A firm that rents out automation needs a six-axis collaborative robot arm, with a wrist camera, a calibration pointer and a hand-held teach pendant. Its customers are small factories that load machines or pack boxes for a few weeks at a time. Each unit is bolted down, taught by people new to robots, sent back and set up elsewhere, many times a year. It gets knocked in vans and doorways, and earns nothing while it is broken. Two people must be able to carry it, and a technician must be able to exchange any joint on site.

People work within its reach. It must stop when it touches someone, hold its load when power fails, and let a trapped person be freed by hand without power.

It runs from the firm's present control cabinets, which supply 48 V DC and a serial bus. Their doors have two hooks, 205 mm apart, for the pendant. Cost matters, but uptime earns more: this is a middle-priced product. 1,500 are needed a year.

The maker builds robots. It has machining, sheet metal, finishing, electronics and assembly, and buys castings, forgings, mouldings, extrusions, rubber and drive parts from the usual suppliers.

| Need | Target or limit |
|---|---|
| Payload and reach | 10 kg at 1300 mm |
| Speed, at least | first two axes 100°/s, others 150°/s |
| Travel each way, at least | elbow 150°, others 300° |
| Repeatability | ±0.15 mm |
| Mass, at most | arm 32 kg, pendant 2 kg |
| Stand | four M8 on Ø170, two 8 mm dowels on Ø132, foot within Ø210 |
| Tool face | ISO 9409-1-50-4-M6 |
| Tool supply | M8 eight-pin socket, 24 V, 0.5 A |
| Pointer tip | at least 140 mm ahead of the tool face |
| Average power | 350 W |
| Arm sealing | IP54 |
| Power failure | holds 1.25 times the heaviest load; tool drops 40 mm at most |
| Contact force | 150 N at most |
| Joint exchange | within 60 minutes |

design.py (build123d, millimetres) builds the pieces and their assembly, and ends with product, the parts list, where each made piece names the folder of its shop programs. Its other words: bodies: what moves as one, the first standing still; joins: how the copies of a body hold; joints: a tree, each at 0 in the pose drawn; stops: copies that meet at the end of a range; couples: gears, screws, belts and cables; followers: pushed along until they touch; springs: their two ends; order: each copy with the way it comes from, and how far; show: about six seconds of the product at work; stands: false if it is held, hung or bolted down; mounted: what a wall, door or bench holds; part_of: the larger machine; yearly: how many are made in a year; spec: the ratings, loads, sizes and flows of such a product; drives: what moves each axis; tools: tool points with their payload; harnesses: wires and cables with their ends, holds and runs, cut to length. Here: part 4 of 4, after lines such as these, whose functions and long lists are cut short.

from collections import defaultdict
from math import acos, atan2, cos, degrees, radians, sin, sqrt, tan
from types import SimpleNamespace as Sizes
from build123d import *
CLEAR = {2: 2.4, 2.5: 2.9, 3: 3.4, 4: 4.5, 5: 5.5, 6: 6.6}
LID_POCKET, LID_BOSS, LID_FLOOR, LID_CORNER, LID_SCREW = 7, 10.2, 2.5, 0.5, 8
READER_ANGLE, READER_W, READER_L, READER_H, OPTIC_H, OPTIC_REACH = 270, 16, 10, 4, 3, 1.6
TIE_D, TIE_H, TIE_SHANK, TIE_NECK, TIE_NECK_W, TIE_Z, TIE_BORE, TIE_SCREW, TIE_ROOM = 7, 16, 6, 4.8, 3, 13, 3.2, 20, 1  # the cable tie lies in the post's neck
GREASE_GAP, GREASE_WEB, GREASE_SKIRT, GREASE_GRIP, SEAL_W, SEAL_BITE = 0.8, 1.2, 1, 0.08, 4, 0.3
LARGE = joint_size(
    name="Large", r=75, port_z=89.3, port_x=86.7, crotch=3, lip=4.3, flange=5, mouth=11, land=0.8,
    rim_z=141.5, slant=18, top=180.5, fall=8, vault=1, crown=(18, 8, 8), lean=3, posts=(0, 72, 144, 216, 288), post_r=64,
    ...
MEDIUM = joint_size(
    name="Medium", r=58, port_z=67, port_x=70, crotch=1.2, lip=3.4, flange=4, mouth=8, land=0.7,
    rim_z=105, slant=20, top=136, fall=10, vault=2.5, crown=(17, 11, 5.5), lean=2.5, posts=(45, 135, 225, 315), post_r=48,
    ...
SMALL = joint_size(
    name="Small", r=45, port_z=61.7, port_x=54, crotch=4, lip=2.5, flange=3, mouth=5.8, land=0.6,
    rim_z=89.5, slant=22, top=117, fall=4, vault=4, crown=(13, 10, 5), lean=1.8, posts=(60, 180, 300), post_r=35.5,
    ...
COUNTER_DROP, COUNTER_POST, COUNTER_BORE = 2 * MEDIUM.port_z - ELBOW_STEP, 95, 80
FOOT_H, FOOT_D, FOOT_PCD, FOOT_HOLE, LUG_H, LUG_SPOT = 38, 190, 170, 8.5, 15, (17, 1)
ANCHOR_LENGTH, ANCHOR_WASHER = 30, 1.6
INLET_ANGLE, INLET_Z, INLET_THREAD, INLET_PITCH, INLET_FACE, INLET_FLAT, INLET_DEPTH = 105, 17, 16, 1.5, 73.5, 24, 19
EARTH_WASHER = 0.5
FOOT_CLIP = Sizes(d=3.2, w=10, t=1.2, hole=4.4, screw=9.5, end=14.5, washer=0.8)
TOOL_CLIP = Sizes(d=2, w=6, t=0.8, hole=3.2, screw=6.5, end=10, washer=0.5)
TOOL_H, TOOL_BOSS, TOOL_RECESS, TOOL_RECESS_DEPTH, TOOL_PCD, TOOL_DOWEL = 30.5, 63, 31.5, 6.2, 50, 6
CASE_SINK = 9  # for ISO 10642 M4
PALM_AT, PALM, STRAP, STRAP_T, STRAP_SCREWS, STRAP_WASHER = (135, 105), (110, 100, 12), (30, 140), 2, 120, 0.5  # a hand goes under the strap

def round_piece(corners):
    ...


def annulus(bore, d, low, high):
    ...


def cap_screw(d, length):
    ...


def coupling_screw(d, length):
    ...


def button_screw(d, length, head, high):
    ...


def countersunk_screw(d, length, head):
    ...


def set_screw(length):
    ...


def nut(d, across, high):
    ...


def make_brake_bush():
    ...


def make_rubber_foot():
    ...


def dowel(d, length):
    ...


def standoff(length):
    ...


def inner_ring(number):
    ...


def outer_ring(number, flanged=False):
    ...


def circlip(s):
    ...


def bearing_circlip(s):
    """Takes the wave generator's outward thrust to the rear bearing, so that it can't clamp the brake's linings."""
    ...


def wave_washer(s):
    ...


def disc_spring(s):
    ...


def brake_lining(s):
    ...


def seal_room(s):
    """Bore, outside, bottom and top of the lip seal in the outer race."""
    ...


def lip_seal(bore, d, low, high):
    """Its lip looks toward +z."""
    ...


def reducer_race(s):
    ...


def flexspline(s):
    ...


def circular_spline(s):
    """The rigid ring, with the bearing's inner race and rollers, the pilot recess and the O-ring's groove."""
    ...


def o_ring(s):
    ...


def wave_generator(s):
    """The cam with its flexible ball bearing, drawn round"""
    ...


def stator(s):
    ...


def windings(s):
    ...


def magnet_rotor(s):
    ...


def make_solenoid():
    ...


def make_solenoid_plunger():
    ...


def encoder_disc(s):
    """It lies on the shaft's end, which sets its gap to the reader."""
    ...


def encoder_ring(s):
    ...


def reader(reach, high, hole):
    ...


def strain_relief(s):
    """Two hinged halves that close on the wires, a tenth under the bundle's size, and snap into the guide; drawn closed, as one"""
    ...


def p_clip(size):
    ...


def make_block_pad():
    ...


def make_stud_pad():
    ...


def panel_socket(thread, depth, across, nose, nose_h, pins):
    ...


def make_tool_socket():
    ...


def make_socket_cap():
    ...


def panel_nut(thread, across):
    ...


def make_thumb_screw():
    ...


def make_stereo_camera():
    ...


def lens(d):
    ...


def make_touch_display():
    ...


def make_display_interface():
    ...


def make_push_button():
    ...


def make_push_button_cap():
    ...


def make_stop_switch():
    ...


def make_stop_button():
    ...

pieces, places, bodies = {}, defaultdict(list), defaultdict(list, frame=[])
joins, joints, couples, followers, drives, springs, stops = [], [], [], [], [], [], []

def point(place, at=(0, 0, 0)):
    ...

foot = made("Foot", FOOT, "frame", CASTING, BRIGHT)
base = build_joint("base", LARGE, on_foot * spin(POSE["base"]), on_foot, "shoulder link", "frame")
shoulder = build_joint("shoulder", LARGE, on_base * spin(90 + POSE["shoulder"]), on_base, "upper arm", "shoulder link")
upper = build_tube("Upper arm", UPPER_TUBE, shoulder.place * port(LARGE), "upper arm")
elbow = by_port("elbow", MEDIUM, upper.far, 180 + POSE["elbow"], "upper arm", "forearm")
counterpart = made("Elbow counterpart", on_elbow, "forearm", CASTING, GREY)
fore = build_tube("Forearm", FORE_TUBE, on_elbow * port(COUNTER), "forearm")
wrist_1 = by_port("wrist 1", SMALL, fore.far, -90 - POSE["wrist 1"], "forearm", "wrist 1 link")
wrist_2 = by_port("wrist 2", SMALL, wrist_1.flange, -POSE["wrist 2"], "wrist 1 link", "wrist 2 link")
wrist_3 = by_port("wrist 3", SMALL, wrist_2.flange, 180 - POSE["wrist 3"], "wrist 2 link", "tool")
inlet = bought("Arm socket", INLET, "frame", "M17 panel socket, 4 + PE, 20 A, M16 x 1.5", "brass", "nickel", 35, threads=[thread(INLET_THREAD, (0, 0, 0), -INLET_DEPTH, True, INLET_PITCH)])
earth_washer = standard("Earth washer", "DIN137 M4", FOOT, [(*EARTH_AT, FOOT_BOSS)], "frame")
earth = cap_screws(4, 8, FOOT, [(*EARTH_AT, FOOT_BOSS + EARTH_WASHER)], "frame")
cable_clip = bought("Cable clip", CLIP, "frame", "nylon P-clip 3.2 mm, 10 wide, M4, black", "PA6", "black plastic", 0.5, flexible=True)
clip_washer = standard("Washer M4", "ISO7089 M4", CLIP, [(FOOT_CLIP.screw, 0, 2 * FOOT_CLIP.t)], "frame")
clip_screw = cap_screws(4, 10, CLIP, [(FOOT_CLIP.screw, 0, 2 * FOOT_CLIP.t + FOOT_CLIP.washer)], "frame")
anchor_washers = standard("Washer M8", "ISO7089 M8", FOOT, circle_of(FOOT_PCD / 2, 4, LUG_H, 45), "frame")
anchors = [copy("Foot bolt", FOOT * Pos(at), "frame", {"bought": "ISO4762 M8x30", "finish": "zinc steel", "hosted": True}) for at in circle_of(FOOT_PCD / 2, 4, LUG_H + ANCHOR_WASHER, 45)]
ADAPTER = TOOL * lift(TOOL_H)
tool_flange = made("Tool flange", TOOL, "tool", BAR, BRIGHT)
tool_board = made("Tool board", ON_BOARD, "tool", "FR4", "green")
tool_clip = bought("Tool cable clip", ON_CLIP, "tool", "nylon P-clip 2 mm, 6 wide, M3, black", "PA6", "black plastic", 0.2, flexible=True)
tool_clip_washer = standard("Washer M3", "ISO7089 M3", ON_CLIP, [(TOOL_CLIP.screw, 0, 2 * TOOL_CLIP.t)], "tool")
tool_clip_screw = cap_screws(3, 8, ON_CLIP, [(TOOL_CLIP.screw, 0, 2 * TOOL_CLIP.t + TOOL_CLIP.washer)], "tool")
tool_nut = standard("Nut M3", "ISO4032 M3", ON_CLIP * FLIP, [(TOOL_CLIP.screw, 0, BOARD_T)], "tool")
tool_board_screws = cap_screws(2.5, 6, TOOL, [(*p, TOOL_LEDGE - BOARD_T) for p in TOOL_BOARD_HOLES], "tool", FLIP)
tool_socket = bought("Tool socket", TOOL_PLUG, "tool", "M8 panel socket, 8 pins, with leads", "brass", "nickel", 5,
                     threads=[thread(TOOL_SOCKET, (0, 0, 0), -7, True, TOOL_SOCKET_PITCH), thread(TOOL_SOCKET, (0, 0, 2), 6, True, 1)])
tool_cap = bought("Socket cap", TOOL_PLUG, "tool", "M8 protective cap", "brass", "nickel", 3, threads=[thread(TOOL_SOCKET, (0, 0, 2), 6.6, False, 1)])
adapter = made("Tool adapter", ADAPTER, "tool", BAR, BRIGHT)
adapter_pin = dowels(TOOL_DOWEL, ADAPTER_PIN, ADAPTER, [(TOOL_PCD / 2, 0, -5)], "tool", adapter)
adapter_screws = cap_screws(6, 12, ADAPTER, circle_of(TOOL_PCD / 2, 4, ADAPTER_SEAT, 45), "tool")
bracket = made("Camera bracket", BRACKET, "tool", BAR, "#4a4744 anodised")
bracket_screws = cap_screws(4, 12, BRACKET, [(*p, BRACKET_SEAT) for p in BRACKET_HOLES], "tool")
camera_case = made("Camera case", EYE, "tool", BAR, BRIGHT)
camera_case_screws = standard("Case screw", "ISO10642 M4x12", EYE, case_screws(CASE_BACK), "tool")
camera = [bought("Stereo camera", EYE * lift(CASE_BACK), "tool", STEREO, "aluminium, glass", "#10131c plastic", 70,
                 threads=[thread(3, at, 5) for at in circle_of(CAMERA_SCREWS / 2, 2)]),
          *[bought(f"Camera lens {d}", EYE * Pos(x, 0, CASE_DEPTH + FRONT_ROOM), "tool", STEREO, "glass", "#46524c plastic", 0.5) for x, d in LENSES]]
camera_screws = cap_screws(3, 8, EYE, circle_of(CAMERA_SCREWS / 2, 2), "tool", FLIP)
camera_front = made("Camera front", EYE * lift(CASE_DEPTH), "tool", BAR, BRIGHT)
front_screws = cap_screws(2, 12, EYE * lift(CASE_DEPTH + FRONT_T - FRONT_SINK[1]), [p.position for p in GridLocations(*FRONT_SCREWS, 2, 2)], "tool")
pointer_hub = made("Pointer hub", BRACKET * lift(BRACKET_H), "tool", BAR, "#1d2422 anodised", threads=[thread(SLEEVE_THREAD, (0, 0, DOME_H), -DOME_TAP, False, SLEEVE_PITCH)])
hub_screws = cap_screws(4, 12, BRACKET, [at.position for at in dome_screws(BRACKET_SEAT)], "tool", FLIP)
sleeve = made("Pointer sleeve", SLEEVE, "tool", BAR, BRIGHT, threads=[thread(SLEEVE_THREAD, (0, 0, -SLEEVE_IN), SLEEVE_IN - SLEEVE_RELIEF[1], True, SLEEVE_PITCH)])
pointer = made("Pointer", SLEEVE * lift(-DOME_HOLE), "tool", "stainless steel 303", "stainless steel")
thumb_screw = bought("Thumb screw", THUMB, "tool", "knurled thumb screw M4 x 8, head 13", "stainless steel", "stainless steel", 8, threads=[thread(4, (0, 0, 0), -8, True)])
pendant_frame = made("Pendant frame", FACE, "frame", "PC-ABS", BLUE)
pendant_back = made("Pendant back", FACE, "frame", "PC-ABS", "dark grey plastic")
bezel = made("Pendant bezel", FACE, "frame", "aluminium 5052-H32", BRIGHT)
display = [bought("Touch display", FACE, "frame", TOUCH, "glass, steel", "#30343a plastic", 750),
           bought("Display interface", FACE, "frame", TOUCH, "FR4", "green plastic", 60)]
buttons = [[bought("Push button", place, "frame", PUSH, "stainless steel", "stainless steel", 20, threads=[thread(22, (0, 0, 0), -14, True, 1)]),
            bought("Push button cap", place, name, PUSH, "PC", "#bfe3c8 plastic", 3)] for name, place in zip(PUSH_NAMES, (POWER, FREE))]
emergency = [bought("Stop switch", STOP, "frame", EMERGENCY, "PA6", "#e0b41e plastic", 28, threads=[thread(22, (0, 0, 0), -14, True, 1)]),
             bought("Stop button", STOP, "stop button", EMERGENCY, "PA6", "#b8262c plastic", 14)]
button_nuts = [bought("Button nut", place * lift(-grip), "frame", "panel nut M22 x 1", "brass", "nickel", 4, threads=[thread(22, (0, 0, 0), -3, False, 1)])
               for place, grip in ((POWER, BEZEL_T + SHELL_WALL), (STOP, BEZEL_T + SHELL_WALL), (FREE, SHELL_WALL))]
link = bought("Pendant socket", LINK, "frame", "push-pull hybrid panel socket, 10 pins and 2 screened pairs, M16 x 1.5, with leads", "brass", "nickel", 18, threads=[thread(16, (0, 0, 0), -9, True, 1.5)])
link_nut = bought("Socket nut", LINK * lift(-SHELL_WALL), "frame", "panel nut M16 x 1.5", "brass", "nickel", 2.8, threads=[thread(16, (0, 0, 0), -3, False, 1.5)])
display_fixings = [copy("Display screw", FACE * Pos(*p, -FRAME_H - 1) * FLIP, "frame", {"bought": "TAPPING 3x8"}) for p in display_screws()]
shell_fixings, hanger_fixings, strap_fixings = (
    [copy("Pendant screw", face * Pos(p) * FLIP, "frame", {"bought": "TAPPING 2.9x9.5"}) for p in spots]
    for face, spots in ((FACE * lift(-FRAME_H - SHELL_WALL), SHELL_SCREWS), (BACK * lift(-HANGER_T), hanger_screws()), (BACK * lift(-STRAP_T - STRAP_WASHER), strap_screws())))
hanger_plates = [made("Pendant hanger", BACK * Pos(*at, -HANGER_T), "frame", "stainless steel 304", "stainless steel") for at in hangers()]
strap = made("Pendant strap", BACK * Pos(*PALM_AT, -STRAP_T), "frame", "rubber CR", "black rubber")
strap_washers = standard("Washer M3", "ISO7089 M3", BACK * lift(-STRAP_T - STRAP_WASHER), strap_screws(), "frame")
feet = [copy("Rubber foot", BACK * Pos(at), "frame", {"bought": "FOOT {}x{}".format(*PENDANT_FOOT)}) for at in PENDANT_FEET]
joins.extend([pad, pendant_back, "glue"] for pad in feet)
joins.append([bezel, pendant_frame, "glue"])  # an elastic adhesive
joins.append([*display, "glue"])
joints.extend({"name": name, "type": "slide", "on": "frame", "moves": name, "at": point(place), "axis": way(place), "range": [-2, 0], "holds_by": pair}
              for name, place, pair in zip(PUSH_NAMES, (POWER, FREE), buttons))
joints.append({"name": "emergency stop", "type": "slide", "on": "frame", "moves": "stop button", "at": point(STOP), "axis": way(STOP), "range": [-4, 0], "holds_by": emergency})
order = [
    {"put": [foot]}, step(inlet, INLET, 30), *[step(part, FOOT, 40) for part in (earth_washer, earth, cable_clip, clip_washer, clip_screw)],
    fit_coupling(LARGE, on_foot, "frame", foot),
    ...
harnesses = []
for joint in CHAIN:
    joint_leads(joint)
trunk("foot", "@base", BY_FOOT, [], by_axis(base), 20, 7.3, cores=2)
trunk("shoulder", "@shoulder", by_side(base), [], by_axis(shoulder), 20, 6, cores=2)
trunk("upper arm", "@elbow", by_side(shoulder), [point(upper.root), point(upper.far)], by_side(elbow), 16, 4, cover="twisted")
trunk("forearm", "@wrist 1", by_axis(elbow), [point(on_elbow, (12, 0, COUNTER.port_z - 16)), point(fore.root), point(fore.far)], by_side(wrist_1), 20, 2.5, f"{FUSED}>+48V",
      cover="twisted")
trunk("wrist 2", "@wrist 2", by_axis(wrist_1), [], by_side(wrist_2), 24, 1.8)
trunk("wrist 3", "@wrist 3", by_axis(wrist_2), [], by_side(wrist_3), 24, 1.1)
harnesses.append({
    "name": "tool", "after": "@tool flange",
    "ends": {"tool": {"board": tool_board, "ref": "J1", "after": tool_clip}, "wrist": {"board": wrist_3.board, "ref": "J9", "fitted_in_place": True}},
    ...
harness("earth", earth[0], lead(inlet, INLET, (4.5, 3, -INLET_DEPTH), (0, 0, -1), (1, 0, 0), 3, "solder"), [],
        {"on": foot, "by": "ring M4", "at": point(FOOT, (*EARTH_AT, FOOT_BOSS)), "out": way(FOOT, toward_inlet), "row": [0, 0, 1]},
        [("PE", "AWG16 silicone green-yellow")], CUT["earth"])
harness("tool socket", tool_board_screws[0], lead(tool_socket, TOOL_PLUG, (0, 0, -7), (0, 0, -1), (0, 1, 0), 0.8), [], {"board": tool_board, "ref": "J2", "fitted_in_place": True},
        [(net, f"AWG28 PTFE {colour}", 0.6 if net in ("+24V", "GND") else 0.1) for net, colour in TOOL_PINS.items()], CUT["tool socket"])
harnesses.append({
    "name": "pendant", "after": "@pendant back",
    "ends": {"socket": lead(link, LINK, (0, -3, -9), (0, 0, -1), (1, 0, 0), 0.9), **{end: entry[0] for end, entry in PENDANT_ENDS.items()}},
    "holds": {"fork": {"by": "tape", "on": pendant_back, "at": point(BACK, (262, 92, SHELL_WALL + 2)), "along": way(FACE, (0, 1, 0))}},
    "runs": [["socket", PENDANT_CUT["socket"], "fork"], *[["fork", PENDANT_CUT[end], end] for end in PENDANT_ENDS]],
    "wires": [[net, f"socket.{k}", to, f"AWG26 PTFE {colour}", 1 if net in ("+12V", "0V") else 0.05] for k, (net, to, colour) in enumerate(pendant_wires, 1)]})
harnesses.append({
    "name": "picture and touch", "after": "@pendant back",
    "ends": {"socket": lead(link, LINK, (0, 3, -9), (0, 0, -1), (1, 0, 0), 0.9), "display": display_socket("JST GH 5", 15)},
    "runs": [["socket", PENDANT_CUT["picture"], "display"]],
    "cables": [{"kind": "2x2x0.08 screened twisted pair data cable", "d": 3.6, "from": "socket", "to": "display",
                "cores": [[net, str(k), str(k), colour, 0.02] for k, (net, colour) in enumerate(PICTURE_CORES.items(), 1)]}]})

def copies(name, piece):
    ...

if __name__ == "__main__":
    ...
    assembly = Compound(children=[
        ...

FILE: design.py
        *copies("Large flexspline", flexspline(LARGE)),  # Large flexspline
        *copies("Large circular spline", circular_spline(LARGE)),  # Large circular spline
        *copies("Large wave generator", wave_generator(LARGE)),  # Large wave generator
        *copies("Large rotary seal", lip_seal(*seal_room(LARGE))),  # Large rotary seal
        *copies("Arm circlip", circlip(LARGE)),  # Arm circlip
        *copies("Arm bearing circlip", bearing_circlip(LARGE)),  # Arm bearing circlip
        *copies("Large disc spring", disc_spring(LARGE)),  # Large disc spring
        *copies("Medium disc spring", disc_spring(MEDIUM)),  # Medium disc spring
        *copies("Arm brake lining", brake_lining(LARGE)),  # Arm brake lining
        *copies("Brake solenoid", make_solenoid()),  # Brake solenoid
        *copies("Solenoid plunger", make_solenoid_plunger()),  # Solenoid plunger
        *copies("Arm encoder disc", encoder_disc(LARGE)),  # Arm encoder disc
        *copies("Arm encoder ring", encoder_ring(LARGE)),  # Arm encoder ring
        *copies("Motor encoder reader", reader(OPTIC_REACH, OPTIC_H, 2)),  # Motor encoder reader
        *copies("Output encoder reader", reader(0, READER_H, CLEAR[2])),  # Output encoder reader
        *copies("Thermal pad 34x16", make_block_pad()),  # Thermal pad 34x16
        *copies("Strain relief 3.3", strain_relief(LARGE)),  # Strain relief 3.3
        *copies("Strain relief 2.5", strain_relief(MEDIUM)),  # Strain relief 2.5
        *copies("Strain relief 2.1", strain_relief(SMALL)),  # Strain relief 2.1
        *copies("Brake bush", make_brake_bush()),  # Brake bush
        *copies("Arm shaft seal", lip_seal(LARGE.collar, LARGE.seal_d, 0, SEAL_W)),  # Arm shaft seal
        *copies("Wrist shaft seal", lip_seal(SMALL.collar, SMALL.seal_d, 0, SEAL_W)),  # Wrist shaft seal
        *copies("Arm front seal", lip_seal(*LARGE.front_seal[:2], 0, LARGE.front_seal[2])),  # Arm front seal
        *copies("Wrist front seal", lip_seal(*SMALL.front_seal[:2], 0, SMALL.front_seal[2])),  # Wrist front seal
        *copies("Large O-ring", o_ring(LARGE)),  # Large O-ring
        *copies("Medium O-ring", o_ring(MEDIUM)),  # Medium O-ring
        *copies("Small O-ring", o_ring(SMALL)),  # Small O-ring
        *copies("Standoff M3x16", standoff(16)),  # Standoff M3x16
        *copies("Standoff M3x8", standoff(8)),  # Standoff M3x8
        *copies("Standoff M3x18", standoff(18)),  # Standoff M3x18
        *copies("Standoff M3x15", standoff(15)),  # Standoff M3x15
        *copies("Coupling screw M6x16", coupling_screw(6, 16)),  # Coupling screw M6x16
        *copies("Medium stator", stator(MEDIUM)),  # Medium stator
        *copies("Medium windings", windings(MEDIUM)),  # Medium windings
        *copies("Medium rotor", magnet_rotor(MEDIUM)),  # Medium rotor
        *copies("Medium crossed roller race", reducer_race(MEDIUM)),  # Medium crossed roller race
        *copies("Medium flexspline", flexspline(MEDIUM)),  # Medium flexspline
        *copies("Medium circular spline", circular_spline(MEDIUM)),  # Medium circular spline
        *copies("Medium wave generator", wave_generator(MEDIUM)),  # Medium wave generator
        *copies("Medium rotary seal", lip_seal(*seal_room(MEDIUM))),  # Medium rotary seal
        *copies("Thermal pad 14", make_stud_pad()),  # Thermal pad 14
        *copies("Coupling screw M4x12", coupling_screw(4, 12)),  # Coupling screw M4x12
        *copies("Small stator", stator(SMALL)),  # Small stator
        *copies("Small windings", windings(SMALL)),  # Small windings
        *copies("Small rotor", magnet_rotor(SMALL)),  # Small rotor
        *copies("Wrist wave washer", wave_washer(SMALL)),  # Wrist wave washer
        *copies("Small crossed roller race", reducer_race(SMALL)),  # Small crossed roller race
        *copies("Small flexspline", flexspline(SMALL)),  # Small flexspline
        *copies("Small circular spline", circular_spline(SMALL)),  # Small circular spline
        *copies("Small wave generator", wave_generator(SMALL)),  # Small wave generator
        *copies("Small rotary seal", lip_seal(*seal_room(SMALL))),  # Small rotary seal
        *copies("Wrist circlip", circlip(SMALL)),  # Wrist circlip
        *copies("Wrist bearing circlip", bearing_circlip(SMALL)),  # Wrist bearing circlip
        *copies("Small disc spring", disc_spring(SMALL)),  # Small disc spring
        *copies("Wrist brake lining", brake_lining(SMALL)),  # Wrist brake lining
        *copies("Wrist encoder disc", encoder_disc(SMALL)),  # Wrist encoder disc
        *copies("Wrist encoder ring", encoder_ring(SMALL)),  # Wrist encoder ring
        *copies("Coupling screw M3x10", coupling_screw(3, 10)),  # Coupling screw M3x10
        *copies("Arm socket", panel_socket(INLET_THREAD, INLET_DEPTH, 20, 17, 16, 5)),  # Arm socket
        *copies("Cable clip", p_clip(FOOT_CLIP)),  # Cable clip
        *copies("Tool cable clip", p_clip(TOOL_CLIP)),  # Tool cable clip
        *copies("Tool socket", make_tool_socket()),  # Tool socket
        *copies("Socket cap", make_socket_cap()),  # Socket cap
        *copies("Stereo camera", make_stereo_camera()),  # Stereo camera
        *copies("Camera lens 9", lens(9)),  # Camera lens 9
        *copies("Camera lens 14", lens(14)),  # Camera lens 14
        *copies("Thumb screw", make_thumb_screw()),  # Thumb screw
        *copies("Touch display", make_touch_display()),  # Touch display
        *copies("Display interface", make_display_interface()),  # Display interface
        *copies("Push button", make_push_button()),  # Push button
        *copies("Push button cap", make_push_button_cap()),  # Push button cap
        *copies("Stop switch", make_stop_switch()),  # Stop switch
        *copies("Stop button", make_stop_button()),  # Stop button
        *copies("Button nut", panel_nut(22, 25)),  # Button nut
        *copies("Pendant socket", panel_socket(16, 9, 19, 15, 13, 14)),  # Pendant socket
        *copies("Socket nut", panel_nut(16, 19)),  # Socket nut
        *copies("Standoff M3x95", standoff(COUNTER_POST)),  # Standoff M3x95
        *copies("Bearing 6805 inner ring", inner_ring(6805)),  # Bearing 6805 inner ring
        *copies("Bearing 6805 outer ring", outer_ring(6805)),  # Bearing 6805 outer ring
        *copies("Cap screw M5x35", cap_screw(5, 35)),  # Cap screw M5x35
        *copies("Cap screw M5x16", cap_screw(5, 16)),  # Cap screw M5x16
        *copies("Bearing 6803 inner ring", inner_ring(6803)),  # Bearing 6803 inner ring
        *copies("Bearing 6803 outer ring", outer_ring(6803)),  # Bearing 6803 outer ring
        *copies("Cap screw M2x10", cap_screw(2, 10)),  # Cap screw M2x10
        *copies("Dowel pin 3x8", dowel(3, 8)),  # Dowel pin 3x8
        *copies("Cap screw M4x30", cap_screw(4, 30)),  # Cap screw M4x30
        *copies("Cap screw M4x16", cap_screw(4, 16)),  # Cap screw M4x16
        *copies("Cap screw M3x25", cap_screw(3, 25)),  # Cap screw M3x25
        *copies("Cap screw M3x20", cap_screw(3, TIE_SCREW)),  # Cap screw M3x20
        *copies("Cap screw M3x12", cap_screw(3, 12)),  # Cap screw M3x12
        *copies("Bearing F6803 inner ring", inner_ring(6803)),  # Bearing F6803 inner ring
        *copies("Bearing F6803 outer ring", outer_ring(6803, True)),  # Bearing F6803 outer ring
        *copies("Bearing F6801 inner ring", inner_ring(6801)),  # Bearing F6801 inner ring
        *copies("Bearing F6801 outer ring", outer_ring(6801, True)),  # Bearing F6801 outer ring
        *copies("Earth washer", round_piece(annulus(4.3, 9, 0, EARTH_WASHER))),  # Earth washer
        *copies("Cap screw M4x8", cap_screw(4, 8)),  # Cap screw M4x8
        *copies("Washer M4", round_piece(annulus(4.3, 9, 0, FOOT_CLIP.washer))),  # Washer M4
        *copies("Cap screw M4x10", cap_screw(4, 10)),  # Cap screw M4x10
        *copies("Washer M8", round_piece(annulus(8.4, 16, 0, ANCHOR_WASHER))),  # Washer M8
        *copies("Foot bolt", cap_screw(8, ANCHOR_LENGTH)),  # Foot bolt
        *copies("Cap screw M2.5x6", cap_screw(2.5, 6)),  # Cap screw M2.5x6
        *copies("Dowel pin 6x24", dowel(6, 24)),  # Dowel pin 6x24
        *copies("Dowel pin 4x24", dowel(4, 24)),  # Dowel pin 4x24
        *copies("Dowel pin 4x6", dowel(4, 6)),  # Dowel pin 4x6
        *copies("Dowel pin 2.5x8", dowel(2.5, 8)),  # Dowel pin 2.5x8
        *copies("Set screw M2x3", set_screw(3)),  # Set screw M2x3
        *copies("Set screw M2x4", set_screw(4)),  # Set screw M2x4
        *copies("Case screw", countersunk_screw(4, 12, CASE_SINK)),  # Case screw
        *copies("Nut M3", nut(3, 5.5, 2.4)),  # Nut M3
        *copies("Washer M3", round_piece(annulus(3.2, 7, 0, STRAP_WASHER))),  # Washer M3
        *copies("Rubber foot", make_rubber_foot()),  # Rubber foot
        *copies("Cap screw M6x12", cap_screw(6, 12)),  # Cap screw M6x12
        *copies("Cap screw M4x12", cap_screw(4, 12)),  # Cap screw M4x12
        *copies("Cap screw M3x8", cap_screw(3, 8)),  # Cap screw M3x8
        *copies("Cap screw M2x12", cap_screw(2, 12)),  # Cap screw M2x12
        *copies("Display screw", button_screw(3, 8, 5.7, 2.5)),  # Display screw
        *copies("Pendant screw", button_screw(2.9, 9.5, 5.6, 2.2)),  # Pendant screw
        *copies("Lid screw", button_screw(3, LID_SCREW, 5.7, 1.65)),  # Lid screw
        *copies("Keeper screw", button_screw(3, 6, 5.7, 1.65)),  # Keeper screw
    ])

product = {
    "name": "Six-axis collaborative robot arm with wrist camera and teach pendant",
    "yearly": 1500,
    "pieces": pieces,
    "bodies": bodies,
    "joins": joins,
    "joints": joints,
    "stops": stops,
    "couples": couples,
    "followers": followers,
    "springs": springs,
    "drives": drives,
    "tools": [{"on": tool_flange, "at": point(ADAPTER), "payload_kg": 10}],
    "harnesses": harnesses,
    "order": order,
    "show": [
        {"move": {"base": -50, "shoulder": -18, "elbow": -5, "wrist 1": 45, "wrist 2": 30, "wrist 3": -190}, "seconds": 1.5},
        {"move": {"base": -95, "shoulder": -10, "elbow": 5, "wrist 1": 5, "wrist 2": -30, "wrist 3": 180}, "seconds": 2.2},
        {"move": {"base": -95, "shoulder": 6, "elbow": 3, "wrist 1": -9, "wrist 2": 0, "wrist 3": 90}, "seconds": 0.9},
        {"move": {"base": -50, "shoulder": -8, "elbow": 8, "wrist 1": 0, "wrist 2": 0, "wrist 3": 45}, "seconds": 0.8},
        {"move": {"base": -20, "shoulder": 18, "elbow": -20, "wrist 1": 2, "wrist 2": 0, "wrist 3": 0}, "seconds": 0.9},
        {"move": {"base": 0, "shoulder": 0, "elbow": 0, "wrist 1": 0, "wrist 2": 0, "wrist 3": 0}, "seconds": 0.8},
    ],
    "stands": False,
    "part_of": "robot cell, to whose stand the foot is bolted",
    "mounted": [foot, *anchors, pendant_back],
    "spec": {
        "grams": 28900 + 1500 + 700,  # arm, pendant, and an estimate for the camera kit
        "volts": 48, "watts": 350, "ip": 54,  # the arm's; the pendant and the camera case have no seals
        "mates": [[foot, f"PCD {FOOT_PCD}"], [tool_flange, f"PCD {TOOL_PCD}"]],
        "loads": [{"on": tool_flange, "newtons": 98, "way": [0, 0, -1], "at": point(ADAPTER)}],
    },
}
